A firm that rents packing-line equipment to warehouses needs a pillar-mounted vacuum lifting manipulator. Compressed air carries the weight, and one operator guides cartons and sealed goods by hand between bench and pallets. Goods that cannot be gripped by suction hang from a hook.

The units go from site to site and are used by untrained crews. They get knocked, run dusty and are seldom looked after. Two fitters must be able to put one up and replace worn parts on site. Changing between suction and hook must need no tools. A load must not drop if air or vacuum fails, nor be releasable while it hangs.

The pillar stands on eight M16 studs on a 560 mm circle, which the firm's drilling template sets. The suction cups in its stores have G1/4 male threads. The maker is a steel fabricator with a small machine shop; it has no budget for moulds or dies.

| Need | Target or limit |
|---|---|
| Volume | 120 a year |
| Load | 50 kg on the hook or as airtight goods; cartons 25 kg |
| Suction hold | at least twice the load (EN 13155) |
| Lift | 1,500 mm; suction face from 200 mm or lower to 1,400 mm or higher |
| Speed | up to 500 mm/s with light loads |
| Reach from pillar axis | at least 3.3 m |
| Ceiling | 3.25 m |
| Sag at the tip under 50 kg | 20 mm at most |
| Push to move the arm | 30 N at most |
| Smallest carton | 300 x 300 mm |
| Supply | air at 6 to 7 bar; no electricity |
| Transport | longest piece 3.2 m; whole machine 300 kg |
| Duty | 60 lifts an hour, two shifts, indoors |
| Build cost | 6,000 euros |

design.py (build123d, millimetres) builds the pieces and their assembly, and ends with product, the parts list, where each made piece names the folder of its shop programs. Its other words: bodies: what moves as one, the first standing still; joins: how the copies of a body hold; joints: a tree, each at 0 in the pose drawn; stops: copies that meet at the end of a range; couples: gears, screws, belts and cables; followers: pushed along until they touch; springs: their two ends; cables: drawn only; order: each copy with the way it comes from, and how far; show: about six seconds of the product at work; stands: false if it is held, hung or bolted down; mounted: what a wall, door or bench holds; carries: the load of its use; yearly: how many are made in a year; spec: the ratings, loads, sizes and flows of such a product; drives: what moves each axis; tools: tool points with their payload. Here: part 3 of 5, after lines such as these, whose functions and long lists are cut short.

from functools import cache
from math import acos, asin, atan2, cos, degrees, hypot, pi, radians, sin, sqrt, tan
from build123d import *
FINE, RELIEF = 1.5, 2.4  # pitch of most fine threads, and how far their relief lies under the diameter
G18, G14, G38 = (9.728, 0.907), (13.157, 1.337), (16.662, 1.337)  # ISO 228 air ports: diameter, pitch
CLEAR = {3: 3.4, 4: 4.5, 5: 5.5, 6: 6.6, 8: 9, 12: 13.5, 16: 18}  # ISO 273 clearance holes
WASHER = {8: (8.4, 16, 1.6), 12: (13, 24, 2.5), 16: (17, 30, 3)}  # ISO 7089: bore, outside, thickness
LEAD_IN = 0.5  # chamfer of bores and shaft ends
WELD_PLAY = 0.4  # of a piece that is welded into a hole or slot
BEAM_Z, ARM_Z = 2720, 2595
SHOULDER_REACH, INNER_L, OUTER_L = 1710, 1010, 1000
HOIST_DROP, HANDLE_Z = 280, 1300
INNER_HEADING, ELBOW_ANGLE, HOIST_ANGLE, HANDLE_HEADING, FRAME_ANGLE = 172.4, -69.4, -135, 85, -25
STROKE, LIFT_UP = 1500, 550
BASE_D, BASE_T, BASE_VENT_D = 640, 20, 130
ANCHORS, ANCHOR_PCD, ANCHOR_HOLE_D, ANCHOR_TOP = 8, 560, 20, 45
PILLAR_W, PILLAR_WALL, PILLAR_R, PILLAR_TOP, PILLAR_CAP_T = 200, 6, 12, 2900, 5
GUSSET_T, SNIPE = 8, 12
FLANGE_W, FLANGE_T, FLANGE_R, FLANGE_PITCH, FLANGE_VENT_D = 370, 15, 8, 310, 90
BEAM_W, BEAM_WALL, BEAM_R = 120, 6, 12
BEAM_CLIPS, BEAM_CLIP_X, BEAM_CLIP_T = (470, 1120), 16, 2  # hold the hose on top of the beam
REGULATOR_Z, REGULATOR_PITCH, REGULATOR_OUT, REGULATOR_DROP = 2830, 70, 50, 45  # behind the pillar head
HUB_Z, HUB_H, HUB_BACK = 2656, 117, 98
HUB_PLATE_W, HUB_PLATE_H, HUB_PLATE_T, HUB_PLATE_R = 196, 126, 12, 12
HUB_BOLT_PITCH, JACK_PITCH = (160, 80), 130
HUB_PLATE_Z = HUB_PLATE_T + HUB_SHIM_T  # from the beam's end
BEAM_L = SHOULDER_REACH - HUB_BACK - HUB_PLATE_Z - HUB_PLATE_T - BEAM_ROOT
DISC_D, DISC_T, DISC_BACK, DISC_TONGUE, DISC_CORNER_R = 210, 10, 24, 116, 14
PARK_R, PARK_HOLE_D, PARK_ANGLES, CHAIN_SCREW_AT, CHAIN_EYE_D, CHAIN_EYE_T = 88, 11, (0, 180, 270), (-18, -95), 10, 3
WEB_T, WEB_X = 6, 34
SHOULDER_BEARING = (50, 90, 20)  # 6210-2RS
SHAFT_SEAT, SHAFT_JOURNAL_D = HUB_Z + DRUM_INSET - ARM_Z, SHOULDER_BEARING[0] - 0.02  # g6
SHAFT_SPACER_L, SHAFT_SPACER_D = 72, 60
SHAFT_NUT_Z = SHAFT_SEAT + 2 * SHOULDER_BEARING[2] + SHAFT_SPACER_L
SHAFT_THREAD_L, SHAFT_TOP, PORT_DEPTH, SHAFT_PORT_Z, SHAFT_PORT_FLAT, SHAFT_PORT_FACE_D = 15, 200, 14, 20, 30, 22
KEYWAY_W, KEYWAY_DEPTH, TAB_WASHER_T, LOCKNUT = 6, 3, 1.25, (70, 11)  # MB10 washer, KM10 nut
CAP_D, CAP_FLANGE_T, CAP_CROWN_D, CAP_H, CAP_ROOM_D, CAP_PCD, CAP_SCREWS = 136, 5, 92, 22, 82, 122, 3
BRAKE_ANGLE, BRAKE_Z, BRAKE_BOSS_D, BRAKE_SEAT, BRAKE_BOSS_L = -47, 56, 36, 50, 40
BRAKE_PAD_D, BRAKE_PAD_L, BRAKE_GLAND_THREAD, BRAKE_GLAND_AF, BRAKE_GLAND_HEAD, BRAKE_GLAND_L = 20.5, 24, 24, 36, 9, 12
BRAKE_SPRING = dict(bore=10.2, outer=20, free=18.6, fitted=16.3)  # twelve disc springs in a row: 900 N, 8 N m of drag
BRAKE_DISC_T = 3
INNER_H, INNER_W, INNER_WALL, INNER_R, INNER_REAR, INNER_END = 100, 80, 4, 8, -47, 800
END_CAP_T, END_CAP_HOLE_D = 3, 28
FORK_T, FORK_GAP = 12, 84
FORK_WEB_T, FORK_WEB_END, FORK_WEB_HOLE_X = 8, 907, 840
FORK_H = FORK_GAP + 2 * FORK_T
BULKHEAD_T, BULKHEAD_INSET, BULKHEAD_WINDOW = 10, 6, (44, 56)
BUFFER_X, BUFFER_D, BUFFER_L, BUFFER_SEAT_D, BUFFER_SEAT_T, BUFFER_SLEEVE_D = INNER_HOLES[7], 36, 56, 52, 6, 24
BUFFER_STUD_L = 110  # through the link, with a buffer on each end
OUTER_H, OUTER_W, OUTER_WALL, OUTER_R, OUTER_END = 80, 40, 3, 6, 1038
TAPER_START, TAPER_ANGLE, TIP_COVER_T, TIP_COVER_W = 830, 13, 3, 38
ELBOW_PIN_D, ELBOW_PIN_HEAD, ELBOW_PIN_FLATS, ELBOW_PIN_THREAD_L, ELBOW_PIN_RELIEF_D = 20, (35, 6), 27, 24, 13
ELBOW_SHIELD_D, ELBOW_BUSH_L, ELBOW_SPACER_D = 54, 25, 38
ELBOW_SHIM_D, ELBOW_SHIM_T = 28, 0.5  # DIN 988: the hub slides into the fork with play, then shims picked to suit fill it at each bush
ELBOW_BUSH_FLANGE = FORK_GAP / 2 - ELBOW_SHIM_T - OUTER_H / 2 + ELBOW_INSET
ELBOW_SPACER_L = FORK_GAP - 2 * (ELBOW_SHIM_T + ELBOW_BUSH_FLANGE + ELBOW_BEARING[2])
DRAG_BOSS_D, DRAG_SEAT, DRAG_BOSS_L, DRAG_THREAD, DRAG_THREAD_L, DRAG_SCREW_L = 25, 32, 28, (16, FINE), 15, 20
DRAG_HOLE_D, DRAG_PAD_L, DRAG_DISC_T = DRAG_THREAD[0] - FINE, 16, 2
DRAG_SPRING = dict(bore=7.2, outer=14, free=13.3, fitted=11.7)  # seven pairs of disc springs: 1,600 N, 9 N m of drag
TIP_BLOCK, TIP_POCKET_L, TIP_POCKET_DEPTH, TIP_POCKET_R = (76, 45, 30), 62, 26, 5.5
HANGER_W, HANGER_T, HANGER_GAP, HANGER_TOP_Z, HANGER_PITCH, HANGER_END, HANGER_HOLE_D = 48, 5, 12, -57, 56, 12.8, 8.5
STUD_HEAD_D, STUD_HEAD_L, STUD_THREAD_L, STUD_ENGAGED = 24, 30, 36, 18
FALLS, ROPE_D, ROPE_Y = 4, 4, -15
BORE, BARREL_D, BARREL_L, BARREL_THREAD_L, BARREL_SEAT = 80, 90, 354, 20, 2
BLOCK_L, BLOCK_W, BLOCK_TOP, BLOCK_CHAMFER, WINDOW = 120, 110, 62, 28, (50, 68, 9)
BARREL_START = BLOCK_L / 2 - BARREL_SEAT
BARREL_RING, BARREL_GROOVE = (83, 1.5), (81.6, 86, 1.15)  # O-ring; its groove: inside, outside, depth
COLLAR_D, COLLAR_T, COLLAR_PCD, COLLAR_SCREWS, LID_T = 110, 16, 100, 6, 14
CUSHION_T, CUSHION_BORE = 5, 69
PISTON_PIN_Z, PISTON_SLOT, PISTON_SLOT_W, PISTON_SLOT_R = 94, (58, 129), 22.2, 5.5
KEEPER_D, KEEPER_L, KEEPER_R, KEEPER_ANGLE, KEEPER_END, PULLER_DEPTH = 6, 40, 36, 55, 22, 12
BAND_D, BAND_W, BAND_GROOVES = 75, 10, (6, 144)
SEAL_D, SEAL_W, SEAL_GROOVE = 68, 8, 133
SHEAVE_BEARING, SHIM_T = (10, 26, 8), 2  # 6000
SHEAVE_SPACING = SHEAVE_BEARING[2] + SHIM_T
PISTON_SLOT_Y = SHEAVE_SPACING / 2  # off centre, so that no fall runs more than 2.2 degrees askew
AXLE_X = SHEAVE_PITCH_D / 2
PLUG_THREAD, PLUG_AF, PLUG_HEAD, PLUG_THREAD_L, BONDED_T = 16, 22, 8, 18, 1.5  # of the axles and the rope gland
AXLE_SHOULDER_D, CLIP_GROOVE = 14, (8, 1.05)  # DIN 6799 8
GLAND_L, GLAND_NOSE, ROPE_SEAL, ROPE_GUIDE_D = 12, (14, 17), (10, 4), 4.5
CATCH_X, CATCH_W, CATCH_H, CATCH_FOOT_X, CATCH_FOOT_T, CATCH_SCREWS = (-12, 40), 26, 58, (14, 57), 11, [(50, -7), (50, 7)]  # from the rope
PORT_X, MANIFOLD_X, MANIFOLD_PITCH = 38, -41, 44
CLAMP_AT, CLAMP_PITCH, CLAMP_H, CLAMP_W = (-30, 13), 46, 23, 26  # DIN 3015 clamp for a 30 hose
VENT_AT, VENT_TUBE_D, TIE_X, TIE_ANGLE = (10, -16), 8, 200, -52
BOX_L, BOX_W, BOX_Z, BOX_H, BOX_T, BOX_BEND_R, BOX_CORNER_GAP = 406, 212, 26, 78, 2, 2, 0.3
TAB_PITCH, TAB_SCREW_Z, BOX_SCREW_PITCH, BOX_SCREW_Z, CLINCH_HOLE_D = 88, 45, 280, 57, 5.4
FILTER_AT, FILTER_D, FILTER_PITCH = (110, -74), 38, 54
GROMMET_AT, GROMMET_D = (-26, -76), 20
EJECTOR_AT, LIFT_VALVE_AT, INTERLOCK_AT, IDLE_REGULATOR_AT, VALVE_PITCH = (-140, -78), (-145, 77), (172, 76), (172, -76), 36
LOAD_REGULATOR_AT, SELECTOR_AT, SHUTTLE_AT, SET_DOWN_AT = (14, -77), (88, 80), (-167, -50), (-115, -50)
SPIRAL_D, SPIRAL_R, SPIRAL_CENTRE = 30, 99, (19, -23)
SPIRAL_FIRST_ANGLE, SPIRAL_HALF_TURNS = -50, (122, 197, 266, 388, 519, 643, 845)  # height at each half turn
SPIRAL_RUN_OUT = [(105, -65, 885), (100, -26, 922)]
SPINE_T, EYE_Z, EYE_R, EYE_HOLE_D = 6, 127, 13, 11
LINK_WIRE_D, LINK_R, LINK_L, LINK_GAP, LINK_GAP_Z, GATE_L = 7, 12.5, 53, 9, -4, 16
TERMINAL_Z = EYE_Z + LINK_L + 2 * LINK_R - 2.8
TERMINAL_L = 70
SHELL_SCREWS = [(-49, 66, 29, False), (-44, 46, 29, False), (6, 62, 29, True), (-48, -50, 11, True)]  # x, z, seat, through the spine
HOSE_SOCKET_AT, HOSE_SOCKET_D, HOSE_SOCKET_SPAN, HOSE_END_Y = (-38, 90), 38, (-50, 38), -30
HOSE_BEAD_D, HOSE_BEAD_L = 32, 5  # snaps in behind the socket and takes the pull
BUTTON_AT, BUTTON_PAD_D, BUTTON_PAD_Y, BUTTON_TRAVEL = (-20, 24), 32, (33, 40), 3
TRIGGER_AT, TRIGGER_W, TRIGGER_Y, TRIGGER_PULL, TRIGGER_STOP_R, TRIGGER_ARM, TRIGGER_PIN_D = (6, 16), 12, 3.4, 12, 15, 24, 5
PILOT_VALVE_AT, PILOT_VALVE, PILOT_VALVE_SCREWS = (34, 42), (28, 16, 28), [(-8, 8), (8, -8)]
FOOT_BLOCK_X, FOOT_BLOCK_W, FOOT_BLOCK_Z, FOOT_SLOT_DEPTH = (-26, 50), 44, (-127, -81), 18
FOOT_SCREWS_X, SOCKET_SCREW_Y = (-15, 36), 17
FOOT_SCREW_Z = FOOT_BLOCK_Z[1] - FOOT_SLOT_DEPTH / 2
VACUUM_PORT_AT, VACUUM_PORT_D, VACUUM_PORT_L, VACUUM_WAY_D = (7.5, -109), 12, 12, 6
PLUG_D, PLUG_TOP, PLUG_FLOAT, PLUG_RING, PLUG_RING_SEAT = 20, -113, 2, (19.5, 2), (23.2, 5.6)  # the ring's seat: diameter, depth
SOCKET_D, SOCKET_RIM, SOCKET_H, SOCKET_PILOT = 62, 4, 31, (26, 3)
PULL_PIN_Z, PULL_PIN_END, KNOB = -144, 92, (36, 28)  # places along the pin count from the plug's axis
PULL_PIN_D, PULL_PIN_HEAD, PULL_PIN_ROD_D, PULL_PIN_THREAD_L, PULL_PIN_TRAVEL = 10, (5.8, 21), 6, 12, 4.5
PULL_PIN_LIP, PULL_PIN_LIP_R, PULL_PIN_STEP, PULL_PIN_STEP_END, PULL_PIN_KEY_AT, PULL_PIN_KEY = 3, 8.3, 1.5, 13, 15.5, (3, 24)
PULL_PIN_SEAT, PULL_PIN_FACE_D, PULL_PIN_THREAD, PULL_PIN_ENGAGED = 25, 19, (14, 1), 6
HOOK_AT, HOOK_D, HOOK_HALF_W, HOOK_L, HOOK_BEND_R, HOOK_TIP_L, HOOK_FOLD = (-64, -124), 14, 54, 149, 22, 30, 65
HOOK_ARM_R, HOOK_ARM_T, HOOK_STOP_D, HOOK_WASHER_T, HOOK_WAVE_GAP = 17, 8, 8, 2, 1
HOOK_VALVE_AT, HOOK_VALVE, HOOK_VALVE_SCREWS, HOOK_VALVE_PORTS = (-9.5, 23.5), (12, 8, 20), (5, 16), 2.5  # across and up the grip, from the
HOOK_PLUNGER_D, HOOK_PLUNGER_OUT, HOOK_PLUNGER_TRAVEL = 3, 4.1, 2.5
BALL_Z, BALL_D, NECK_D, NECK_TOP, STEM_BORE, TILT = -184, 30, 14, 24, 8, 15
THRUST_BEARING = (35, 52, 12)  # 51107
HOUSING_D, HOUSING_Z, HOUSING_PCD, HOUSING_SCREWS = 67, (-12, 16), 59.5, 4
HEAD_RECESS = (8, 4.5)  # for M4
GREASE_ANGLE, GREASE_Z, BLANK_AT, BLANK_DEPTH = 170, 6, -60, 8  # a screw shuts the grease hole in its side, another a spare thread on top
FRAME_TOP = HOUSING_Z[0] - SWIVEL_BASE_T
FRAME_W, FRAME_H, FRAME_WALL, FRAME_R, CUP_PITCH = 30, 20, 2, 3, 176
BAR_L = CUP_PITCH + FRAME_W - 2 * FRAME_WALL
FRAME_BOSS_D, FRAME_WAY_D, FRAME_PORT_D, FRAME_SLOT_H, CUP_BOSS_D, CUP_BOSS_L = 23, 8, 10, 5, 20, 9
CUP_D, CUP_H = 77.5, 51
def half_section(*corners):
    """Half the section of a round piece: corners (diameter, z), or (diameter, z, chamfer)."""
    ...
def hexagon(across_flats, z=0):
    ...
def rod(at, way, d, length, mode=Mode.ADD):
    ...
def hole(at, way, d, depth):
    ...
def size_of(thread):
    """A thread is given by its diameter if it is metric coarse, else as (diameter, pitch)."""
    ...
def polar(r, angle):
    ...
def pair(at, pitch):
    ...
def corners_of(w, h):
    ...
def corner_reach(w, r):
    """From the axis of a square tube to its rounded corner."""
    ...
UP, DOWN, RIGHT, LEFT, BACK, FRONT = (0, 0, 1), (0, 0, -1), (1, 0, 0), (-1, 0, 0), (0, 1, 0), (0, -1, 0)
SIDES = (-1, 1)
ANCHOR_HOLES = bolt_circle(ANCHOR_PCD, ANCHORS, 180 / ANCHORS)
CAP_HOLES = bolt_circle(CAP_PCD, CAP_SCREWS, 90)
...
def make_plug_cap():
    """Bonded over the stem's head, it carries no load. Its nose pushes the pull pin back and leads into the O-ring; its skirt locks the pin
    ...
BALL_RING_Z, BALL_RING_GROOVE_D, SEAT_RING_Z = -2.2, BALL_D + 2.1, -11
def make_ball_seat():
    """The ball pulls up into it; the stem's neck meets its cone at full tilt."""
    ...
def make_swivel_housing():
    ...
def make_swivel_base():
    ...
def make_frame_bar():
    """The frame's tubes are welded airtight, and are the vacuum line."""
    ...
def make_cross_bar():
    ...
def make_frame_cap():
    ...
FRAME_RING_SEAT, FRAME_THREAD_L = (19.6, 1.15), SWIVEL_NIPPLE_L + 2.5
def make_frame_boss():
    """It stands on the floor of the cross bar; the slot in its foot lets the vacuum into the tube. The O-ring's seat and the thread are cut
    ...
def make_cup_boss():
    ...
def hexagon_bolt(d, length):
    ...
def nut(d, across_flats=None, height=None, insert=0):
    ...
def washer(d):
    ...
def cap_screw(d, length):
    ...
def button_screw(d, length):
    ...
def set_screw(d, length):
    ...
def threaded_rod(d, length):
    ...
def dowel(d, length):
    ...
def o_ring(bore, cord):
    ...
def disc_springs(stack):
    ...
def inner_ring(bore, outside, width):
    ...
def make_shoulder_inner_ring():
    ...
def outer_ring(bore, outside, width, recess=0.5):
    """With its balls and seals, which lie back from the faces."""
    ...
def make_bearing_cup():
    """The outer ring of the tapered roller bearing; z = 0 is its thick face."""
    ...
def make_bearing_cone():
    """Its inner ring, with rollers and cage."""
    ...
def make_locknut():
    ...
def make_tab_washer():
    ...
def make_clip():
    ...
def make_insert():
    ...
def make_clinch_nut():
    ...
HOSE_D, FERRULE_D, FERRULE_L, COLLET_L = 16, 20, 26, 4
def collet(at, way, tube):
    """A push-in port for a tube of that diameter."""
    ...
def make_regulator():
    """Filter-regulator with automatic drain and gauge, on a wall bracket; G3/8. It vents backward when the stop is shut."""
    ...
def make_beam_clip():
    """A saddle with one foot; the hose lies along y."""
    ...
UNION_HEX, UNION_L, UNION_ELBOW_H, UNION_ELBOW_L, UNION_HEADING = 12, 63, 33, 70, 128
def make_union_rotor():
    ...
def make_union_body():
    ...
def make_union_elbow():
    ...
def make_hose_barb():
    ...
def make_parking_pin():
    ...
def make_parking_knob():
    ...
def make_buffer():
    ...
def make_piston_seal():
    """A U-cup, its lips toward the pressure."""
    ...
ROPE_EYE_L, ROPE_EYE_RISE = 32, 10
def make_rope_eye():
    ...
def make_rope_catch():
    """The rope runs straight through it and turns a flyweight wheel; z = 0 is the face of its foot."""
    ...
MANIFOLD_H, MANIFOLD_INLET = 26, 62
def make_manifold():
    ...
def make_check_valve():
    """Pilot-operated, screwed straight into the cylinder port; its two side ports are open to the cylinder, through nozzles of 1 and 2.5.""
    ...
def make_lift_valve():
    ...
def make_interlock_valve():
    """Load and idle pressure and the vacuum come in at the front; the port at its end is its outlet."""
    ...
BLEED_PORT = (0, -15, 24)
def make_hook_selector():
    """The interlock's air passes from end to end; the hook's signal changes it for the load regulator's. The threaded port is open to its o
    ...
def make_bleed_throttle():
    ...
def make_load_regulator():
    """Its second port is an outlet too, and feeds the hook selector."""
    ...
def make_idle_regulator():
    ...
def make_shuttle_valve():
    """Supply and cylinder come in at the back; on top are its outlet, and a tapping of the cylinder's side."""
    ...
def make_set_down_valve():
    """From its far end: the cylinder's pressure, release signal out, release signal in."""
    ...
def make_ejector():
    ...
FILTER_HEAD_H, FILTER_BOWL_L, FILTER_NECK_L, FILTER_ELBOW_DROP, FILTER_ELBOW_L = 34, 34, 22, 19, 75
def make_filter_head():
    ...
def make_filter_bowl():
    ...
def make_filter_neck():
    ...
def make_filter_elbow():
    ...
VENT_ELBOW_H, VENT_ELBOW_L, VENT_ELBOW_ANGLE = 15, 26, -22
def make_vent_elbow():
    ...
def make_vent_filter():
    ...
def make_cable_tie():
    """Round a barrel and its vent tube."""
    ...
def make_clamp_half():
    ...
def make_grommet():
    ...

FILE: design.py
def make_spiral_hose():
    """One sleeve round the vacuum tube and five pilot tubes; its own weight opens the upper turns."""
    to_handle = HANDLE.inverse() * HOIST
    end, clamp, heading = spot(to_handle, *SPIRAL_END), spot(to_handle, CLAMP_AT[0], CLAMP_AT[1] + CLAMP_W / 2 + 4, SPIRAL_END[2]), way(to_handle, FRONT)
    start, mouth = (HOSE_SOCKET_AT[0], HOSE_END_Y, HOSE_SOCKET_AT[1]), (HOSE_SOCKET_AT[0], HOSE_SOCKET_SPAN[0] - 4, HOSE_SOCKET_AT[1])
    turns = []
    for k, (low, high) in enumerate(zip(SPIRAL_HALF_TURNS, SPIRAL_HALF_TURNS[1:])):
        turns += [(SPIRAL_FIRST_ANGLE + 180 * k + 45 * n, low + (high - low) * n / 4) for n in range(4)]
    turns = [(SPIRAL_FIRST_ANGLE - 45, SPIRAL_HALF_TURNS[0] - 20), *turns, (SPIRAL_FIRST_ANGLE + 180 * (len(SPIRAL_HALF_TURNS) - 1), SPIRAL_HALF_TURNS[-1])]
    points = [Vector(*SPIRAL_CENTRE, z) + Vector(*polar(SPIRAL_R, angle)) for angle, z in turns]
    with BuildPart() as hose:
        with BuildLine() as path:
            Line(start, mouth)
            Spline(mouth, *points, *SPIRAL_RUN_OUT, clamp, tangents=(FRONT, heading), tangent_scalars=(1, 1))
            Line(clamp, end)
        with BuildSketch(Plane(start, z_dir=FRONT)):
            Circle(SPIRAL_D / 2)
        sweep(path=path.line)
        with Locations(Plane(start, z_dir=FRONT)):
            Cone(SPIRAL_D / 2 - 0.5, HOSE_BEAD_D / 2, HOSE_BEAD_L, align=(Align.CENTER, Align.CENTER, Align.MIN))
    return hose.part


def make_rope_terminal():
    """A screwed cone grips the bare rope, under a rubber sleeve."""
    with BuildPart() as terminal:
        revolve(half_section((0, 9), (9, 9), (9, TERMINAL_L - 40), (22, TERMINAL_L - 40, 2), (22, TERMINAL_L, 4), (0, TERMINAL_L)), Axis.Z)
        rod((0, -SPINE_T / 2, 0), BACK, 24, SPINE_T)
        hole((0, -SPINE_T, 0), BACK, EYE_HOLE_D, 2 * SPINE_T)
    return terminal.part


def make_quick_link():
    with BuildPart() as link:
        with BuildLine(Plane.YZ) as oval:
            Line((LINK_R, -LINK_L / 2), (LINK_R, LINK_L / 2))
            CenterArc((0, LINK_L / 2), LINK_R, 0, 180)
            Line((-LINK_R, LINK_L / 2), (-LINK_R, -LINK_L / 2))
            CenterArc((0, -LINK_L / 2), LINK_R, 180, 180)
        with BuildSketch(Plane.XY.offset(-LINK_L / 2)):
            with Locations((0, LINK_R)):
                Circle(LINK_WIRE_D / 2)
        sweep(path=oval.line)
        hole((0, -LINK_R, LINK_GAP_Z - LINK_GAP / 2), UP, LINK_WIRE_D + 1, LINK_GAP)
    return link.part


PLUNGER_OUT = PILOT_VALVE_AT[0] - PILOT_VALVE[0] / 2 - TRIGGER_AT[0] - TRIGGER_FACE
PLUNGER_Z = TRIGGER_AT[1] + TRIGGER_ARM - PILOT_VALVE_AT[1]
PLUNGER_TRAVEL = 6


def make_pilot_valve():
    """A proportional pilot valve with its own return spring. From the rear: supply in, signal out, supply on to the next valve."""
    length, width, height = PILOT_VALVE
    with BuildPart() as valve:
        Box(length, width, height)
        for x in (-9, 0, 9):
            collet((x, 0, height / 2), UP, 4)
        hole((-length / 2, 0, PLUNGER_Z), RIGHT, 5.1, 6 + PLUNGER_TRAVEL)
        for x, z in PILOT_VALVE_SCREWS:
            hole((x, -width, z), BACK, CLEAR[3], 2 * width)
    return valve.part


def make_valve_plunger():
    return plain_ring(0, 5, PLUNGER_OUT + 6, 1)


BUTTON_BODY_L, BUTTON_FLANGE = 26, 3


def panel_valve():
    with BuildPart() as valve:
        revolve(half_section((0, -BUTTON_BODY_L), (16, -BUTTON_BODY_L, 1), (16, 0), (24, 0), (24, BUTTON_FLANGE), (10.1, BUTTON_FLANGE), (10.1, -8), (0, -8)), Axis.Z)
    return valve.part


def make_release_button():
    with BuildPart() as button:
        revolve(half_section((0, BUTTON_TRAVEL - 8), (10, BUTTON_TRAVEL - 8), (10, BUTTON_FLANGE + BUTTON_TRAVEL), (24, BUTTON_FLANGE + BUTTON_TRAVEL), (24, 17, 3), (0, 17)), Axis.Z)
    return button.part


def make_vacuum_gauge():
    """The vacuum line runs through its stem."""
    face = 7
    with BuildPart() as gauge:
        revolve(half_section((0, -BUTTON_BODY_L), (16, -BUTTON_BODY_L, 1), (16, 0), (26, 0), (26, face + 1, LEAD_IN), (23, face + 1), (23, face), (0, face)), Axis.Z)
        with Locations((0, 0, face)):
            with PolarLocations(9.5, 11, -45, 270, endpoint=True):
                Box(2.5, 0.5, 0.6, mode=Mode.SUBTRACT)
            with PolarLocations(3.5, 1, -45):
                Box(9, 0.8, 1)
    return gauge.part


def make_hook_valve():
    """The hook's arm presses its plunger as the hook folds down. On top: signal out at the rear, supply in at the front."""
    length, width, height = HOOK_VALVE
    with BuildPart() as valve:
        Box(length, width, height, align=(Align.CENTER, Align.CENTER, Align.MIN))
        for side in SIDES:
            rod((side * HOOK_VALVE_PORTS, 0, height), UP, 4.4, COLLET_L)
        hole((-HOOK_VALVE_PORTS, 0, 0), UP, HOOK_PLUNGER_D + 0.1, 4 + HOOK_PLUNGER_TRAVEL)
        for z in HOOK_VALVE_SCREWS:
            hole((HOOK_VALVE_PORTS, -width, z), BACK, CLEAR[3], 2 * width)
    return valve.part


def make_vacuum_cartridge():
    barbs = VACUUM_PORT_D + 0.09
    with BuildPart() as cartridge:
        revolve(half_section((5, 1 - VACUUM_PORT_L), (barbs, 1 - VACUUM_PORT_L, 0.5), (barbs, 0), (8.2, 0), (8.2, -2), (5, -2)), Axis.Z)
    return cartridge.part


def make_pull_knob():
    with BuildPart() as knob:
        Cylinder(KNOB[0] / 2, KNOB[1], align=(Align.CENTER, Align.CENTER, Align.MIN))
        fillet(knob.edges().filter_by(GeomType.CIRCLE), 10)
        hole((0, 0, 0), UP, PULL_PIN_ROD_D, PULL_PIN_THREAD_L + 2)
    return knob.part


CUP_STEM, CUP_PLATE_T = 14, 13

def make_cup_fitting():
    with BuildPart() as fitting:
        revolve(half_section((7, 8), (G14[0], 8, 0.6), (G14[0], 0), (14, 0), (14, -9), (32, -10), (32, -CUP_STEM), (7, -CUP_STEM)), Axis.Z)
        extrude(hexagon(17), -9)
        hole((0, 0, 0), DOWN, 7, CUP_STEM)
    return fitting.part


def make_cup_plate():
    with BuildPart() as plate:
        revolve(half_section((7, 0), (48, 0), (57, -3), (60, -7), (60, -CUP_PLATE_T), (7, -CUP_PLATE_T)), Axis.Z)
    return plate.part


def make_cup():
    """One and a half bellows."""
    lip = CUP_STEM + CUP_PLATE_T - CUP_H
    with BuildPart() as cup:
        revolve(half_section((30, 0), (62, 0), (84, -6), (85, -9), (58, -15), (CUP_D, lip + 1), (CUP_D, lip), (CUP_D - 5, lip), (51, -14), (77, -8), (59, -3), (30, -3)), Axis.Z)
    return cup.part


def make_supply_plug():
    """With the lockable slide valve that stops the machine, at hand height."""
    with BuildPart() as plug:
        revolve(half_section((0, 0), (FERRULE_D, 0), (FERRULE_D, -FERRULE_L), (25, -FERRULE_L, 1), (25, -58, 1), (12, -58), (12, -68), (9, -69), (9, -72), (12, -73), (10, -82), (0, -82)), Axis.Z)
        hole((0, 0, 0), DOWN, 14.2, FERRULE_L)  # the hose is crimped in
    return plug.part


# ================================================================ where things stand
def spot(place, x=0, y=0, z=0):
    return tuple((place * Pos(x, y, z)).position)


def way(place, direction):
    return tuple(Vector(spot(place, *direction)) - place.position)


def facing(place, at, z_dir, x_dir=None):
    """A place at a point of another, with its z axis along z_dir."""
    return place * Location(Plane(at, x_dir=x_dir, z_dir=z_dir))


GROUND = Location()
HEAD = facing(GROUND, (0, -PILLAR_W / 2, BEAM_Z), FRONT, RIGHT)  # z runs out along the beam
BEAM = HEAD * Pos(0, 0, 2 * FLANGE_T)
BEAM_END = BEAM * Pos(0, 0, BEAM_L)
HUB_FACE = BEAM_END * Pos(0, 0, HUB_PLATE_Z + HUB_PLATE_T)
REGULATOR = Pos(0, PILLAR_W / 2, REGULATOR_Z)
HUB = Pos(0, -SHOULDER_REACH, HUB_Z)
BRAKE = facing(HUB * Rot(0, 0, BRAKE_ANGLE), (0, 0, BRAKE_Z), RIGHT, UP)
INNER = Pos(0, -SHOULDER_REACH, ARM_Z) * Rot(0, 0, INNER_HEADING)
UNION = Pos(0, -SHOULDER_REACH, ARM_Z + SHAFT_TOP + UNION_HEX + 0.5) * Rot(0, 0, UNION_HEADING)
FORK = INNER * Pos(INNER_L, 0, 0)
OUTER = FORK * Rot(0, 0, ELBOW_ANGLE)
DRAG = facing(OUTER, (0, 0, 0), LEFT, UP)
TIP = OUTER * Pos(OUTER_L, 0, 0)
HOIST = TIP * Pos(0, 0, -HOIST_DROP) * Rot(0, 0, HOIST_ANGLE)
BARRELS = [facing(HOIST, (side * BARREL_START, 0, 0), (side, 0, 0), (0, side, 0)) for side in SIDES]  # far, near; z runs outward
PISTON_OUT = CUSHION_T + (STROKE - LIFT_UP) / (2 * FALLS)
PISTONS = [barrel * Pos(0, 0, PISTON_OUT) * Rot(0, 0, 90) for barrel in BARRELS]
PISTON_PIN_X = BARREL_START + PISTON_OUT + PISTON_PIN_Z
SHEAVE_AT = [(x * PISTON_PIN_X, y * SHEAVE_SPACING / 2 - x * PISTON_SLOT_Y, 0) for x in SIDES for y in SIDES]
SHEAVES = [facing(HOIST, at, side) for at, side in zip(SHEAVE_AT, (FRONT, BACK) * 2)] + [facing(HOIST, (AXLE_X, ROPE_Y, 0), FRONT)]
AXLES = [facing(HOIST, (-side * AXLE_X, side * (BLOCK_W / 2 + BONDED_T), 0), (0, side, 0), RIGHT) for side in SIDES]
GLAND = facing(HOIST, (0, ROPE_Y, -BLOCK_W / 2 - BONDED_T), DOWN)
CATCH = HOIST * Pos(0, ROPE_Y, -BLOCK_W / 2)
FAIRLEAD = facing(CATCH, (0, 0, -CATCH_H), DOWN)
FLOOR_Z = BOX_Z + BOX_T
SELECTOR = HOIST * Pos(*SELECTOR_AT, FLOOR_Z)
FILTER = HOIST * Pos(*FILTER_AT, FLOOR_Z)
SPIRAL_END = (CLAMP_AT[0], CLAMP_AT[1] - CLAMP_W / 2 - 6, -BLOCK_W / 2 - CLAMP_H)
CLAMP = HOIST * Pos(*CLAMP_AT, SPIRAL_END[2])
HANDLE = Pos(*spot(HOIST, 0, ROPE_Y)[:2], HANDLE_Z) * Rot(0, 0, HANDLE_HEADING)
QUICK_LINK = HANDLE * Pos(0, 0, (EYE_Z + TERMINAL_Z) / 2)
BUTTONS = [facing(HANDLE, (BUTTON_AT[0], side * BUTTON_PAD_Y[1], BUTTON_AT[1]), (0, side, 0)) for side in SIDES]
GAUGE = facing(HANDLE, (HOSE_SOCKET_AT[0], BUTTON_PAD_Y[1], HOSE_SOCKET_AT[1]), BACK, LEFT)
HOOK_PLUNGER = HANDLE * HOOK_VALVE_PLACE * Pos(-HOOK_VALVE_PORTS, 0, -HOOK_PLUNGER_OUT)
PILOT_VALVE_Y = (SPINE_T + PILOT_VALVE[1]) / 2
PULL_PIN = facing(HANDLE, (0, 0, PULL_PIN_Z), LEFT, UP)
HOOK = HANDLE * Pos(HOOK_AT[0], 0, HOOK_AT[1])
BALL = HANDLE * Pos(0, 0, BALL_Z)
FRAME = BALL * Rot(0, 0, FRAME_ANGLE)
FRAME_Z = FRAME_TOP - FRAME_H / 2
CUPS = [FRAME * Pos(x, y, FRAME_TOP - FRAME_H - CUP_BOSS_L) for x, y in corners_of(CUP_PITCH, CUP_PITCH)]
SUPPLY_PLUG = Pos(-432, PILLAR_W / 2 + REGULATOR_OUT, 1620)


def flat(place, at, up, x_dir=RIGHT):
    return facing(place, at, up, x_dir)


def diagonal(place, tube_w, tube_r, k):
    """A gusset's place on corner k of a square tube."""
    return flat(place * Rot(0, 0, 45 + 90 * k), (corner_reach(tube_w, tube_r), GUSSET_T / 2, 0), FRONT)


if __name__ == "__main__":
    washer_16, washer_12, washer_8, nut_16, nut_12 = washer(16), washer(12), washer(8), nut(16), nut(12)
    m4_button, m4_long, m5_short, flange_plate = button_screw(4, 8), cap_screw(4, 25), cap_screw(5, 12), make_flange()
    base_gusset, beam_gusset, hub_web, fork_plate, buffer_seat, elbow_bush = make_base_gusset(), make_beam_gusset(), make_hub_web(), make_fork_plate(), make_buffer_seat(), make_elbow_bush()
    barrel, lid, cushion, piston, sheave, axle = make_barrel(), make_barrel_lid(), make_cushion(), make_piston(), make_sheave(), make_axle()
    flange_bolts, hub_bolts, jacks = corners_of(FLANGE_PITCH, FLANGE_PITCH), corners_of(*HUB_BOLT_PITCH), pair((0, 0), JACK_PITCH)
    bearing_heights = (SHAFT_SEAT, SHAFT_NUT_Z - SHOULDER_BEARING[2])
    elbow_bearings = [facing(OUTER, (0, 0, side * ELBOW_SPACER_L / 2), (0, 0, side)) for side in SIDES]
    brake_pad_end, brake_gland = SHAFT_SPACER_D / 2 + BRAKE_PAD_L, BRAKE_SEAT + BRAKE_BOSS_L
    brake_disc = brake_pad_end + BRAKE_DISC_T + BRAKE_SPRING["fitted"]
    drag_pad_end = ELBOW_SPACER_D / 2 + DRAG_PAD_L
    drag_screw = drag_pad_end + DRAG_DISC_T + DRAG_SPRING["fitted"] + DRAG_SCREW_L
    hanger_face = HANGER_GAP / 2 + HANGER_T
    hanger_bolts = [(HANGER_TOP_Z, TIP_BLOCK[1] / 2), (HANGER_TOP_Z - HANGER_PITCH, hanger_face)]
    valve_screws = [at for at, d in NEAR_FLOOR_HOLES + FAR_FLOOR_HOLES if d == CLEAR[4]]
    box_screws = [((x * BOX_SCREW_PITCH / 2, y, BOX_SCREW_Z), y) for y in SIDES for x in SIDES]
    slope = Rot(0, TAPER_ANGLE, 0)

    assembly = Compound(children=[
        GROUND * make_base_plate(),  # Base plate-1
        Pos(0, 0, BASE_T) * make_pillar(),  # Pillar-1
        *[diagonal(Pos(0, 0, BASE_T), PILLAR_W, PILLAR_R, k) * base_gusset for k in range(4)],  # Base gusset
        Pos(0, 0, PILLAR_TOP) * make_pillar_cap(),  # Pillar cap-1
        *[HEAD * Pos(0, 0, z) * flange_plate for z in (0, FLANGE_T)],  # Flange
        *[Pos(x, y, 0) * plain_ring(0, 16, ANCHOR_TOP) for x, y in ANCHOR_HOLES],  # Anchor
        *[Pos(x, y, BASE_T) * washer_16 for x, y in ANCHOR_HOLES],  # Anchor washer
        *[Pos(x, y, BASE_T + WASHER[16][2]) * nut_16 for x, y in ANCHOR_HOLES],  # Anchor nut
        REGULATOR * make_regulator(),  # Regulator-1
        *[facing(REGULATOR, (x, 3, 0), BACK) * cap_screw(6, 12) for x, _ in pair((0, 0), REGULATOR_PITCH)],  # Regulator screw
        SUPPLY_PLUG * make_supply_plug(),  # Supply plug-1
        BEAM * make_beam(),  # Beam-1
        *[diagonal(BEAM, BEAM_W, BEAM_R, k) * beam_gusset for k in range(4)],  # Beam gusset
        *[flat(BEAM, (0, BEAM_W / 2, z), BACK) * make_beam_clip() for z in BEAM_CLIPS],  # Beam clip
        *[flat(BEAM, (BEAM_CLIP_X, BEAM_W / 2 + BEAM_CLIP_T, z), BACK) * button_screw(5, 8) for z in BEAM_CLIPS],  # Clip screw
        BEAM_END * make_beam_end_plate(),  # Beam end plate-1
        *[BEAM * Pos(x, y, z) * washer_16 for z in (0, -2 * FLANGE_T - WASHER[16][2]) for x, y in flange_bolts],  # Flange washer
        *[BEAM * Pos(x, y, WASHER[16][2]) * hexagon_bolt(16, 55) for x, y in flange_bolts],  # Flange bolt
        *[facing(HEAD, (x, y, -WASHER[16][2]), DOWN) * nut_16 for x, y in flange_bolts],  # Flange nut

        HUB * Rot(0, 0, BRAKE_ANGLE) * make_hub_drum(),  # Hub drum-1
        HUB * make_lower_disc(),  # Lower disc-1
        HUB * Pos(0, 0, HUB_H - DISC_T) * make_upper_disc(),  # Upper disc-1
        *[flat(HUB, (x, WEB_START, DISC_T), RIGHT, BACK) * hub_web for x in (-WEB_X - WEB_T, WEB_X)],  # Hub web
        BEAM_END * Pos(0, 0, HUB_PLATE_Z) * make_hub_plate(),  # Hub plate-1
        *[BEAM_END * Rot(0, 0, angle) * Pos(0, HUB_BOLT_PITCH[1] / 2, HUB_PLATE_T) * make_hub_shim() for angle in (0, 180)],  # Hub shim
        BRAKE * Pos(0, 0, BRAKE_SEAT) * make_brake_boss(),  # Brake boss-1
        *[BEAM_END * Pos(x, y, z) * washer_12 for z in (HUB_PLATE_Z + HUB_PLATE_T, -WASHER[12][2]) for x, y in hub_bolts],  # Hub washer
        *[HUB_FACE * Pos(x, y, WASHER[12][2]) * hexagon_bolt(12, 45) for x, y in hub_bolts],  # Hub bolt
        *[facing(BEAM_END, (x, y, -WASHER[12][2]), DOWN) * nut_12 for x, y in hub_bolts],  # Hub nut
        *[BEAM_END * Pos(x, y, HUB_PLATE_Z + 20) * hexagon_bolt(12, 20) for x, y in jacks],  # Jack screw
        *[HUB_FACE * Pos(x, y) * nut(12, height=6) for x, y in jacks],  # Jack nut
        *[INNER * Pos(0, 0, z) * outer_ring(*SHOULDER_BEARING) for z in bearing_heights],  # Shoulder outer ring
        HUB * Pos(0, 0, HUB_H) * make_hub_cap(),  # Hub cap-1
        *[HUB * Pos(x, y, HUB_H + CAP_FLANGE_T) * m5_short for x, y in CAP_HOLES],  # Cap screw
        BRAKE * Pos(0, 0, SHAFT_SPACER_D / 2) * make_brake_pad(),  # Brake pad-1
        BRAKE * Pos(0, 0, brake_pad_end + BRAKE_DISC_T) * disc_springs(BRAKE_SPRING),  # Brake spring-1
        *[BRAKE * Pos(0, 0, z) * make_brake_disc() for z in (brake_pad_end, brake_disc)],  # Brake disc
        BRAKE * Pos(0, 0, brake_gland) * make_brake_gland(),  # Brake gland-1
        BRAKE * Pos(0, 0, brake_disc + BRAKE_DISC_T + 35) * set_screw(8, 35),  # Brake screw-1
        BRAKE * Pos(0, 0, brake_gland + BRAKE_GLAND_HEAD) * nut(8),  # Brake nut-1
        HUB * Pos(PARK_R, 0, HUB_H) * make_parking_pin(),  # Parking pin-1
        HUB * Pos(PARK_R, 0, HUB_H) * make_parking_knob(),  # Parking knob-1
        HUB * Pos(*CHAIN_SCREW_AT, HUB_H) * plain_ring(CLEAR[4], CHAIN_EYE_D, CHAIN_EYE_T),  # Chain eye-1
        HUB * Pos(*CHAIN_SCREW_AT, HUB_H + CHAIN_EYE_T) * cap_screw(4, 12),  # Chain screw-1
        UNION * make_union_body(),  # Union body-1
        UNION * Pos(0, 0, UNION_L) * make_union_elbow(),  # Union elbow-1

        INNER * make_inner_link(),  # Inner link-1
        INNER * make_shoulder_shaft(),  # Shoulder shaft-1
        flat(INNER, (INNER_REAR - END_CAP_T, 0, 0), RIGHT, BACK) * make_link_end_cap(),  # Link end cap-1
        flat(INNER, (INNER_END - BULKHEAD_INSET - BULKHEAD_T, WELD_PLAY / 2, 0), RIGHT, BACK) * make_link_bulkhead(),  # Link bulkhead-1
        *[INNER * Pos(0, 0, z) * fork_plate for z in (-FORK_H / 2, FORK_GAP / 2)],  # Fork plate
        flat(INNER, (0, FORK_WEB_T / 2, 0), FRONT) * make_fork_web(),  # Fork web-1
        *[INNER * Pos(0, 0, z) * make_shoulder_inner_ring() for z in bearing_heights],  # Shoulder inner ring
        INNER * Pos(0, 0, SHAFT_SEAT + SHOULDER_BEARING[2]) * make_shoulder_spacer(),  # Shoulder spacer-1
        INNER * Pos(0, 0, SHAFT_NUT_Z) * make_tab_washer(),  # Tab washer-1
        INNER * Pos(0, 0, SHAFT_NUT_Z + TAB_WASHER_T) * make_locknut(),  # Locknut-1
        INNER * Pos(0, 0, SHAFT_TOP) * make_union_rotor(),  # Union rotor-1
        facing(INNER, (-SHAFT_PORT_FLAT, 0, SHAFT_PORT_Z), LEFT, UP) * make_hose_barb(),  # Hose barb-1
        *[facing(INNER, (BUFFER_X, side * INNER_W / 2, 0), (0, side, 0)) * buffer_seat for side in SIDES],  # Buffer seat
        *[facing(INNER, (BUFFER_X, side * (INNER_W / 2 + BUFFER_SEAT_T), 0), (0, side, 0)) * make_buffer() for side in SIDES],  # Buffer
        facing(INNER, (BUFFER_X, -BUFFER_STUD_L / 2, 0), FRONT) * threaded_rod(8, BUFFER_STUD_L),  # Buffer screw-1
        FORK * Pos(0, 0, FORK_H / 2) * make_elbow_pin(),  # Elbow pin-1
        facing(FORK, (0, 0, -FORK_H / 2), DOWN) * washer_16,  # Elbow washer-1
        facing(FORK, (0, 0, -FORK_H / 2 - WASHER[16][2]), DOWN) * nut(16, insert=4.8),  # Elbow nut-1
        *[facing(FORK, (0, 0, side * (FORK_GAP / 2 - ELBOW_SHIM_T - ELBOW_BUSH_FLANGE)), (0, 0, side)) * elbow_bush for side in SIDES],  # Elbow bush
        *[facing(FORK, (0, 0, side * FORK_GAP / 2), (0, 0, -side)) * plain_ring(ELBOW_PIN_D, ELBOW_SHIM_D, ELBOW_SHIM_T, 0) for side in SIDES],  # Elbow shim
        FORK * Pos(0, 0, -ELBOW_SPACER_L / 2) * make_elbow_spacer(),  # Elbow spacer-1
        *[place * make_bearing_cone() for place in elbow_bearings],  # Elbow inner ring

        OUTER * make_outer_link(),  # Outer link-1
        OUTER * make_elbow_hub(),  # Elbow hub-1
        *[place * make_bearing_cup() for place in elbow_bearings],  # Elbow outer ring
        DRAG * Pos(0, 0, DRAG_SEAT) * make_drag_boss(),  # Drag boss-1
        DRAG * Pos(0, 0, ELBOW_SPACER_D / 2) * make_drag_pad(),  # Drag pad-1
        DRAG * Pos(0, 0, drag_pad_end) * make_drag_disc(),  # Drag disc-1
        DRAG * Pos(0, 0, drag_pad_end + DRAG_DISC_T) * disc_springs(DRAG_SPRING),  # Drag spring-1
        DRAG * Pos(0, 0, drag_screw) * set_screw(DRAG_THREAD[0], DRAG_SCREW_L),  # Drag screw-1
        DRAG * Pos(0, 0, DRAG_SEAT + DRAG_BOSS_L) * nut(16, height=8),  # Drag nut-1
        OUTER * Pos(OUTER_END, 0, OUTER_H / 2 - TAPER_DROP) * slope * make_tip_cover(),  # Tip cover-1
        flat(OUTER, (OUTER_END, 0, -TAPER_DROP / 2), RIGHT, BACK) * make_tip_cap(),  # Tip cap-1
        TIP * Pos(0, 0, -OUTER_H / 2) * make_tip_block(),  # Tip block-1
        *[flat(TIP, (0, y, HANGER_TOP_Z - HANGER_PITCH / 2), FRONT) * make_hanger_plate() for y in (-HANGER_GAP / 2, hanger_face)],  # Hanger plate
        facing(TIP, (0, HANGER_GAP / 2, HANGER_TOP_Z), FRONT) * make_hanger_spacer(),  # Hanger spacer-1
        facing(TIP, (0, -hanger_bolts[0][1], hanger_bolts[0][0]), FRONT) * hexagon_bolt(8, 60),  # Tip bolt-1
        facing(TIP, (0, -hanger_bolts[1][1], hanger_bolts[1][0]), FRONT) * hexagon_bolt(8, 35),  # Hanger bolt-1
        *[facing(TIP, (0, y, z), BACK) * nut(8, insert=2.4) for z, y in hanger_bolts],  # Hanger nut
        TIP * Pos(0, 0, HANGER_TOP_Z - HANGER_PITCH) * make_hoist_stud(),  # Hoist stud-1

        HOIST * make_centre_block(),  # Centre block-1
        HOIST * Pos(0, 0, BLOCK_TOP) * nut(16, height=8),  # Stud nut-1
        *[place * barrel for place in BARRELS],  # Barrel
        *[place * Pos(0, 0, BARREL_SEAT) * make_barrel_collar() for place in BARRELS],  # Barrel collar
        *[place * Pos(0, 0, BARREL_L - BARREL_SEAT - COLLAR_T) * make_lid_collar() for place in BARRELS],  # Lid collar
        *[place * Pos(0, 0, BARREL_L - BARREL_SEAT) * lid for place in BARRELS],  # Barrel lid
        *[place * Pos(0, 0, -BARREL_GROOVE[2] / 2) * o_ring(*BARREL_RING) for place in BARRELS],  # Barrel ring
        *[place * Pos(x, y, BARREL_SEAT + COLLAR_T) * m4_long for place in BARRELS for x, y in COLLAR_HOLES],  # Collar screw
        *[place * Pos(x, y, BARREL_L - BARREL_SEAT + LID_T) * button_screw(4, 25) for place in BARRELS for x, y in COLLAR_HOLES],  # Lid screw
        *[place * Pos(0, 0, z) * cushion for place in BARRELS for z in (0, BARREL_L - CUSHION_T)],  # Cushion
        *[facing(HOIST, (side * (BARREL_START + BARREL_L - BARREL_SEAT + LID_T), 0, 0), (side, 0, 0), (0, *polar(1, VENT_ELBOW_ANGLE))) * make_vent_elbow() for side in SIDES],  # Vent elbow
        *[HOIST * Pos(side * TIE_X, 0, 0) * make_cable_tie() for side in SIDES],  # Cable tie
        HOIST * Pos(VENT_AT[0], BLOCK_W / 2, VENT_AT[1]) * make_vent_filter(),  # Vent filter-1
        facing(HOIST, (VENT_AT[0], BLOCK_W / 2 + 16, VENT_AT[1]), BACK) * cap_screw(5, 25),  # Vent screw-1
        *[place * piston for place in PISTONS],  # Piston
        *[place * Pos(0, 0, SEAL_GROOVE + 0.5) * make_piston_seal() for place in PISTONS],  # Piston seal
        *[place * Pos(0, 0, z + 0.15) * plain_ring(BAND_D, BORE - 0.1, BAND_W - 0.3, 0) for place in PISTONS for z in BAND_GROOVES],  # Guide band
        *[facing(place, (0, -35, PISTON_PIN_Z), BACK) * dowel(10, 70) for place in PISTONS],  # Piston pin
        *[facing(place, (x, KEEPER_END, z), FRONT) * dowel(KEEPER_D, KEEPER_L) for place in PISTONS for x, z in KEEPERS],  # Keeper pin
        *[facing(HOIST, (x * PISTON_PIN_X, y * SHEAVE_SPACING - x * PISTON_SLOT_Y - SHIM_T / 2, 0), BACK) * plain_ring(10.1, 14, SHIM_T, 0) for x in SIDES for y in (-1, 0, 1)],  # Shim
        *[place * sheave for place in SHEAVES],  # Sheave
        *[place * Pos(0, 0, -SHEAVE_BEARING[2] / 2) * plain_ring(15.7, *SHEAVE_BEARING[1:], 0.3) for place in SHEAVES],  # Sheave outer ring
        *[place * Pos(0, 0, -SHEAVE_BEARING[2] / 2) * inner_ring(*SHEAVE_BEARING) for place in SHEAVES],  # Sheave inner ring
        *[place * axle for place in AXLES],  # Axle
        *[place * Pos(0, 0, AXLE_GROOVE - CLIP_GROOVE[1]) * make_clip() for place in AXLES],  # Axle clip
        facing(HOIST, (-AXLE_X, -ROPE_Y, 0), BACK, (-cos(radians(ROPE_EYE_RISE)), 0, sin(radians(ROPE_EYE_RISE)))) * make_rope_eye(),  # Rope eye-1
        GLAND * make_rope_gland(),  # Rope gland-1
        GLAND * Pos(0, 0, -GLAND_NOSE[1]) * plain_ring(ROPE_D, ROPE_SEAL[0] + 0.8, ROPE_SEAL[1], 0),  # Rope seal-1
        *[place * Pos(0, 0, -BONDED_T) * plain_ring(16.7, 24, BONDED_T, 0) for place in (*AXLES, GLAND)],  # Bonded seal
        CATCH * make_rope_catch(),  # Rope catch-1
        *[facing(CATCH, (x, y, -CATCH_FOOT_T), DOWN) * cap_screw(5, 20) for x, y in CATCH_SCREWS],  # Catch screw
        FAIRLEAD * make_rope_fairlead(),  # Rope fairlead-1
        HOIST * make_near_floor(),  # Near floor-1
        HOIST * make_far_floor(),  # Far floor-1
        *[facing(HOIST, (x * TAB_PITCH / 2, y * (BLOCK_W / 2 + BOX_T), TAB_SCREW_Z), (0, y, 0)) * m5_short for y in SIDES for x in SIDES],  # Floor screw
        *[facing(HOIST, (x, side * (BOX_W / 2 - 2 * BOX_T), z), (0, -side, 0)) * make_clinch_nut() for (x, _, z), side in box_screws],  # Clinch nut
        HOIST * make_hood(),  # Hood-1
        *[facing(HOIST, (x, side * BOX_W / 2, z), (0, side, 0)) * m4_button for (x, _, z), side in box_screws],  # Hood screw
        HOIST * Pos(MANIFOLD_X, 0, BLOCK_TOP) * make_manifold(),  # Manifold-1
        *[HOIST * Pos(MANIFOLD_X, side * MANIFOLD_PITCH / 2, BLOCK_TOP + MANIFOLD_H) * cap_screw(4, 35) for side in SIDES],  # Manifold screw
        HOIST * Pos(PORT_X, 0, BLOCK_TOP) * make_check_valve(),  # Check valve-1
        HOIST * Pos(*LIFT_VALVE_AT, FLOOR_Z) * make_lift_valve(),  # Lift valve-1
        HOIST * Pos(*INTERLOCK_AT, FLOOR_Z) * make_interlock_valve(),  # Interlock valve-1
        SELECTOR * make_hook_selector(),  # Hook selector-1
        facing(SELECTOR, BLEED_PORT, FRONT, UP) * make_bleed_throttle(),  # Bleed throttle-1
        HOIST * Pos(*IDLE_REGULATOR_AT, FLOOR_Z) * make_idle_regulator(),  # Idle regulator-1
        HOIST * Pos(*LOAD_REGULATOR_AT, FLOOR_Z) * make_load_regulator(),  # Load regulator-1

        HOIST * Pos(*SHUTTLE_AT, FLOOR_Z) * make_shuttle_valve(),  # Shuttle valve-1
        HOIST * Pos(*SET_DOWN_AT, FLOOR_Z) * make_set_down_valve(),  # Set-down valve-1
        HOIST * Pos(*EJECTOR_AT, FLOOR_Z) * make_ejector(),  # Ejector-1
        FILTER * make_filter_head(),  # Filter head-1
        FILTER * make_filter_bowl(),  # Filter bowl-1
        FILTER * Pos(0, 0, -FILTER_BOWL_L) * make_filter_neck(),  # Filter neck-1
        FILTER * Pos(0, 0, -FILTER_BOWL_L - FILTER_NECK_L) * make_filter_elbow(),  # Filter elbow-1
        *[facing(HOIST, (x, y, BOX_Z), DOWN) * m4_button for x, y in valve_screws],  # Valve screw
        HOIST * Pos(*GROMMET_AT, BOX_Z) * make_grommet(),  # Grommet-1
        *[CLAMP * Rot(angle, 0, 0) * make_clamp_half() for angle in (0, 180)],  # Hose clamp
        *[facing(CLAMP, (x, y, -CLAMP_H), DOWN) * cap_screw(5, 55) for x, y in pair((0, 0), CLAMP_PITCH)],  # Clamp screw
        HANDLE * make_spiral_hose(),  # Spiral hose-1

        HANDLE * Pos(0, 0, TERMINAL_Z) * make_rope_terminal(),  # Rope terminal-1
        QUICK_LINK * make_quick_link(),  # Quick link-1
        QUICK_LINK * Pos(0, -LINK_R, LINK_GAP_Z - GATE_L / 2) * nut(LINK_WIRE_D, 11, GATE_L),  # Link gate-1
        flat(HANDLE, (0, SPINE_T / 2, 0), FRONT) * make_spine(),  # Spine-1
        HANDLE * make_right_shell(),  # Right shell-1
        HANDLE * make_left_shell(),  # Left shell-1
        *[facing(HANDLE, (x, SPINE_T / 2, z), FRONT) * make_insert() for x, z, _, _ in SHELL_SCREWS],  # Shell insert
        *[facing(HANDLE, (x, -seat, z), FRONT) * cap_screw(3, 40) for x, z, seat, _ in SHELL_SCREWS[:-1]],  # Head screw
        *[facing(HANDLE, (x, -seat, z), FRONT) * cap_screw(3, 20) for x, z, seat, _ in SHELL_SCREWS[-1:]],  # Grip screw
        facing(HANDLE, (TRIGGER_AT[0], 20, TRIGGER_AT[1]), FRONT) * dowel(TRIGGER_PIN_D, 40),  # Trigger pin-1
        facing(HANDLE, (TRIGGER_STOP_AT[0], 14, TRIGGER_STOP_AT[1]), FRONT) * dowel(TRIGGER_PIN_D, 28),  # Trigger stop-1
        flat(HANDLE, (TRIGGER_AT[0], -TRIGGER_Y, TRIGGER_AT[1]), FRONT) * make_trigger(),  # Trigger-1
        flat(HANDLE, (TRIGGER_AT[0], TRIGGER_Y + TRIGGER_W, TRIGGER_AT[1]), FRONT) * make_up_trigger(),  # Up trigger-1
        *[HANDLE * Pos(PILOT_VALVE_AT[0], side * PILOT_VALVE_Y, PILOT_VALVE_AT[1]) * make_pilot_valve() for side in SIDES],  # Pilot valve
        *[facing(HANDLE, (TRIGGER_AT[0] + TRIGGER_FACE, side * PILOT_VALVE_Y, PILOT_VALVE_AT[1] + PLUNGER_Z), RIGHT) * make_valve_plunger() for side in SIDES],  # Valve plunger
        *[facing(HANDLE, (x, -SPINE_T / 2 - PILOT_VALVE[1], z), FRONT) * cap_screw(3, 45) for x, z in PILOT_VALVE_HOLES],  # Pilot valve screw
        *[facing(HANDLE, (x, SPINE_T / 2 + PILOT_VALVE[1], z), BACK) * nut(3, insert=1.6) for x, z in PILOT_VALVE_HOLES],  # Pilot valve nut
        *[place * panel_valve() for place in BUTTONS],  # Release valve
        *[place * make_release_button() for place in BUTTONS],  # Release button
        *[facing(place, (0, 0, BUTTON_PAD_Y[0] - BUTTON_PAD_Y[1]), DOWN) * nut(16, height=8) for place in (*BUTTONS, GAUGE)],  # Panel nut
        GAUGE * make_vacuum_gauge(),  # Vacuum gauge-1
        HANDLE * HOOK_VALVE_PLACE * make_hook_valve(),  # Hook valve-1
        HOOK_PLUNGER * plain_ring(0, HOOK_PLUNGER_D, HOOK_PLUNGER_OUT + 4, 0.5),  # Hook plunger-1
        *[facing(HANDLE, (x, -SPINE_T / 2 - HOOK_VALVE[1], z), FRONT) * button_screw(3, 12) for x, z in SPINE_TAPPED],  # Hook valve screw
        HANDLE * make_foot_block(),  # Foot block-1
        *[facing(HANDLE, (x, -FOOT_BLOCK_W / 2, FOOT_SCREW_Z), FRONT) * cap_screw(5, 40) for x in FOOT_SCREWS_X],  # Foot screw
        facing(HANDLE, (FOOT_BLOCK_X[0], *VACUUM_PORT_AT), LEFT) * make_vacuum_cartridge(),  # Vacuum cartridge-1
        HANDLE * Pos(0, 0, FOOT_BLOCK_Z[0]) * make_coupling_socket(),  # Coupling socket-1
        *[HANDLE * Pos(0, side * SOCKET_SCREW_Y, FOOT_BLOCK_Z[1]) * cap_screw(5, 55) for side in SIDES],  # Socket screw
        PULL_PIN * make_pull_pin_body(),  # Pull pin body-1
        PULL_PIN * make_pull_pin(),  # Pull pin-1
        PULL_PIN * Pos(0, 0, PULL_PIN_HEAD[1]) * make_pull_pin_spring(),  # Pull pin spring-1
        PULL_PIN * Pos(0, 0, KNOB_AT) * make_pull_knob(),  # Pull knob-1
        facing(HANDLE, (-PULL_PIN_KEY_AT, 0, FOOT_BLOCK_Z[0]), DOWN) * dowel(*PULL_PIN_KEY),  # Pull pin key-1
        HANDLE * Pos(0, 0, FOOT_BLOCK_Z[0] + (SOCKET_PILOT[1] + PLUG_RING_SEAT[1]) / 2) * o_ring(*PLUG_RING),  # Plug ring-1
        HOOK * make_hook(),  # Hook-1
        flat(HOOK, (0, -SPINE_T / 2, 0), FRONT) * make_hook_arm(),  # Hook arm-1
        facing(HOOK, (-HOOK_ARM_R, -SPINE_T / 2 - HOOK_ARM_T, 0), BACK) * dowel(HOOK_STOP_D, HOOK_ARM_T + SPINE_T),  # Hook stop-1
        facing(HOOK, (0, SPINE_T / 2, 0), BACK) * plain_ring(15, 25, HOOK_WAVE_GAP, 0),  # Hook wave washer-1
        facing(HOOK, (0, HOOK_END_Y, 0), BACK) * plain_ring(6.4, 25, HOOK_WASHER_T, 0),  # Hook washer-1
        facing(HOOK, (0, HOOK_END_Y + HOOK_WASHER_T, 0), BACK) * button_screw(6, 12),  # Hook screw-1

        BALL * make_ball_stem(),  # Ball stem-1
        BALL * make_plug_cap(),  # Plug cap-1
        BALL * make_ball_seat(),  # Ball seat-1
        BALL * Pos(0, 0, BALL_RING_Z) * o_ring(29, 1.5),  # Ball ring-1
        BALL * Pos(0, 0, SEAT_RING_Z) * o_ring(35, 1.5),  # Seat ring-1
        BALL * plain_ring(THRUST_BEARING[0], THRUST_BEARING[1] - 0.4, THRUST_BEARING[2] / 2, 0),  # Thrust shaft washer-1
        BALL * Pos(0, 0, THRUST_BEARING[2] / 2) * plain_ring(THRUST_BEARING[0] + 2, THRUST_BEARING[1], THRUST_BEARING[2] / 2, 0.3),  # Thrust housing washer-1
        FRAME * make_swivel_housing(),  # Swivel housing-1
        facing(FRAME * Rot(0, 0, GREASE_ANGLE), (HOUSING_D / 2, 0, GREASE_Z), RIGHT) * set_screw(4, 5),  # Grease screw-1
        FRAME * Pos(*BLANK_HOLE, HOUSING_Z[1]) * cap_screw(4, 6),  # Blanking screw-1
        FRAME * make_swivel_base(),  # Swivel base-1
        *[facing(FRAME, (x, y, FRAME_TOP + HEAD_RECESS[1]), DOWN) * cap_screw(4, 14) for x, y in HOUSING_HOLES],  # Swivel screw
        FRAME * Pos(0, 0, FRAME_TOP - FRAME_RING_SEAT[1] / 2) * o_ring(16.5, 1.5),  # Frame ring-1
        FRAME * Pos(0, 0, FRAME_Z) * make_cross_bar(),  # Cross bar-1
        FRAME * Pos(0, 0, FRAME_TOP) * make_frame_boss(),  # Frame boss-1
        *[FRAME * Rot(0, 0, angle) * Pos(0, -CUP_PITCH / 2, FRAME_Z) * make_frame_bar() for angle in (90, 270)],  # Frame bar
        *[flat(FRAME, (x, y, FRAME_Z), (0, y, 0)) * make_frame_cap() for x, y in corners_of(CUP_PITCH, BAR_L)],  # Frame cap
        *[place * make_cup_boss() for place in CUPS],  # Cup boss
        *[place * make_cup_fitting() for place in CUPS],  # Cup fitting
        *[place * Pos(0, 0, -CUP_STEM) * make_cup_plate() for place in CUPS],  # Cup plate
        *[place * Pos(0, 0, -CUP_STEM - CUP_PLATE_T) * make_cup() for place in CUPS],  # Cup
    ])


# ================================================================ the product
YELLOW, RED, BLACK = "#f0c000 paint", "#c8182c paint", "#16161a paint"
S355, S235, ALUMINIUM, FREE_CUTTING, ACETAL = "structural steel S355", "mild steel S235", "aluminium 6061-T6", "free-cutting steel 11SMnPb30", "acetal (POM)"


def made(material, finish, *names, **more):
    return {name: {"folder": name.lower().replace(" ", "_"), "material": material, "finish": finish, **more} for name in names}


def standard(sold_as, *names, **more):
    return {name: {"bought": sold_as, **more} for name in names}


def unit(sold_as, finish, material, grams, *threads, **more):
    return {"bought": sold_as, "finish": finish, "material": material, "grams": grams, **({"threads": list(threads)} if threads else {}), **more}


def thread(male, size, start, end):
    d, pitch = size_of(size)
    return {"male": male, "d": d, "pitch": pitch, "from": start, "to": end}


def male(size, z0, z1, x=0, y=0):
    return thread(True, size, (x, y, z0), (x, y, z1))


def female(size, z0, z1, x=0, y=0):
    return thread(False, size, (x, y, z0), (x, y, z1))


def feet(pitch):
    return [female(4, 0, 8, x, y) for x, y in pair((0, 0), pitch)]


SHOULDER_BEARING_NAME, ELBOW_BEARING_NAME, THRUST_BEARING_NAME = "ball bearing 6210-2RS C3 50x90x20", "tapered roller bearing 32006 X 30x55x17", "thrust ball bearing 51107 35x52x12"
LINK_NAME, PARKING_NAME = "quick link 7 mm, long, with screwed gate, 400 kg", "hardened locking pin 10 x 55 with knob and chain"
HOOK_VALVE_NAME = "miniature plunger valve 3/2, normally shut, with return spring"
UNION_NAME, FILTER_NAME, CUP_NAME = "rotary union for air G3/8 10 bar", "vacuum filter with clear bowl, 8 mm ports", "bellows suction cup 77.5 mm with G1/4 fitting"
PILOT_NAME, RELEASE_NAME = "proportional pilot valve 3/2, plunger with return spring", "push-button valve 3/2 M16 with return spring"

# Threads without a lock nut or tab washer get medium threadlocker, pipe threads sealant.
PIECES = {
    **made(S355, YELLOW, "Base plate", "Pillar", "Base gusset", "Pillar cap", "Flange", "Beam", "Beam gusset", "Beam end plate", "Hub drum", "Lower disc", "Upper disc", "Hub web", "Hub plate",
           "Inner link", "Link end cap", "Link bulkhead", "Fork plate", "Fork web", "Outer link", "Elbow hub", "Tip cover", "Tip cap", "Tip block", "Hanger plate"),
    **made(S355, YELLOW, "Drag boss", threads=[female(DRAG_THREAD, DRAG_BOSS_L, DRAG_BOSS_L - DRAG_THREAD_L)]),
    **made(S355, YELLOW, "Brake boss", threads=[female((BRAKE_GLAND_THREAD, FINE), BRAKE_BOSS_L, BRAKE_BOSS_L - BRAKE_THREAD_L)]),
    **made(S355, YELLOW, "Shoulder shaft"),
    **made(S235, "zinc steel", "Hub shim"),
    **made(FREE_CUTTING, "zinc steel", "Brake gland", threads=[male((BRAKE_GLAND_THREAD, FINE), 0, -BRAKE_GLAND_L)]),
    **made(FREE_CUTTING, "zinc steel", "Brake disc", "Drag disc", "Hanger spacer"),
    **made(FREE_CUTTING, "blackened steel", "Shoulder spacer", "Elbow bush", "Elbow spacer"),
    **made("alloy steel 42CrMo4", "blackened steel", "Elbow pin"),
    **made("steel C45", "zinc steel", "Hoist stud", threads=[male(16, -STUD_L, STUD_THREAD_L - STUD_L)]),
    **made("stainless steel 303", "stainless steel", "Axle", threads=[male((PLUG_THREAD, FINE), 0, -PLUG_THREAD_L)]),
    **made("stainless steel 303", "stainless steel", "Ball stem", "Plug cap"),
    **made("stainless steel 303", "stainless steel", "Pull pin body", threads=[male(PULL_PIN_THREAD, PULL_PIN_SEAT, PULL_PIN_SEAT - PULL_PIN_ENGAGED)]),
    **made("alloy steel 42CrMo4", "blackened steel", "Pull pin", threads=[male(PULL_PIN_ROD_D, KNOB_AT, KNOB_AT + PULL_PIN_THREAD_L)]),
    **made("spring steel", "zinc steel", "Pull pin spring"),
    **made("brass C360", "brass", "Rope gland", threads=[male((PLUG_THREAD, FINE), 0, -GLAND_L)]),
    **made(ACETAL, "#141414 plastic", "Buffer seat", "Ball seat"),
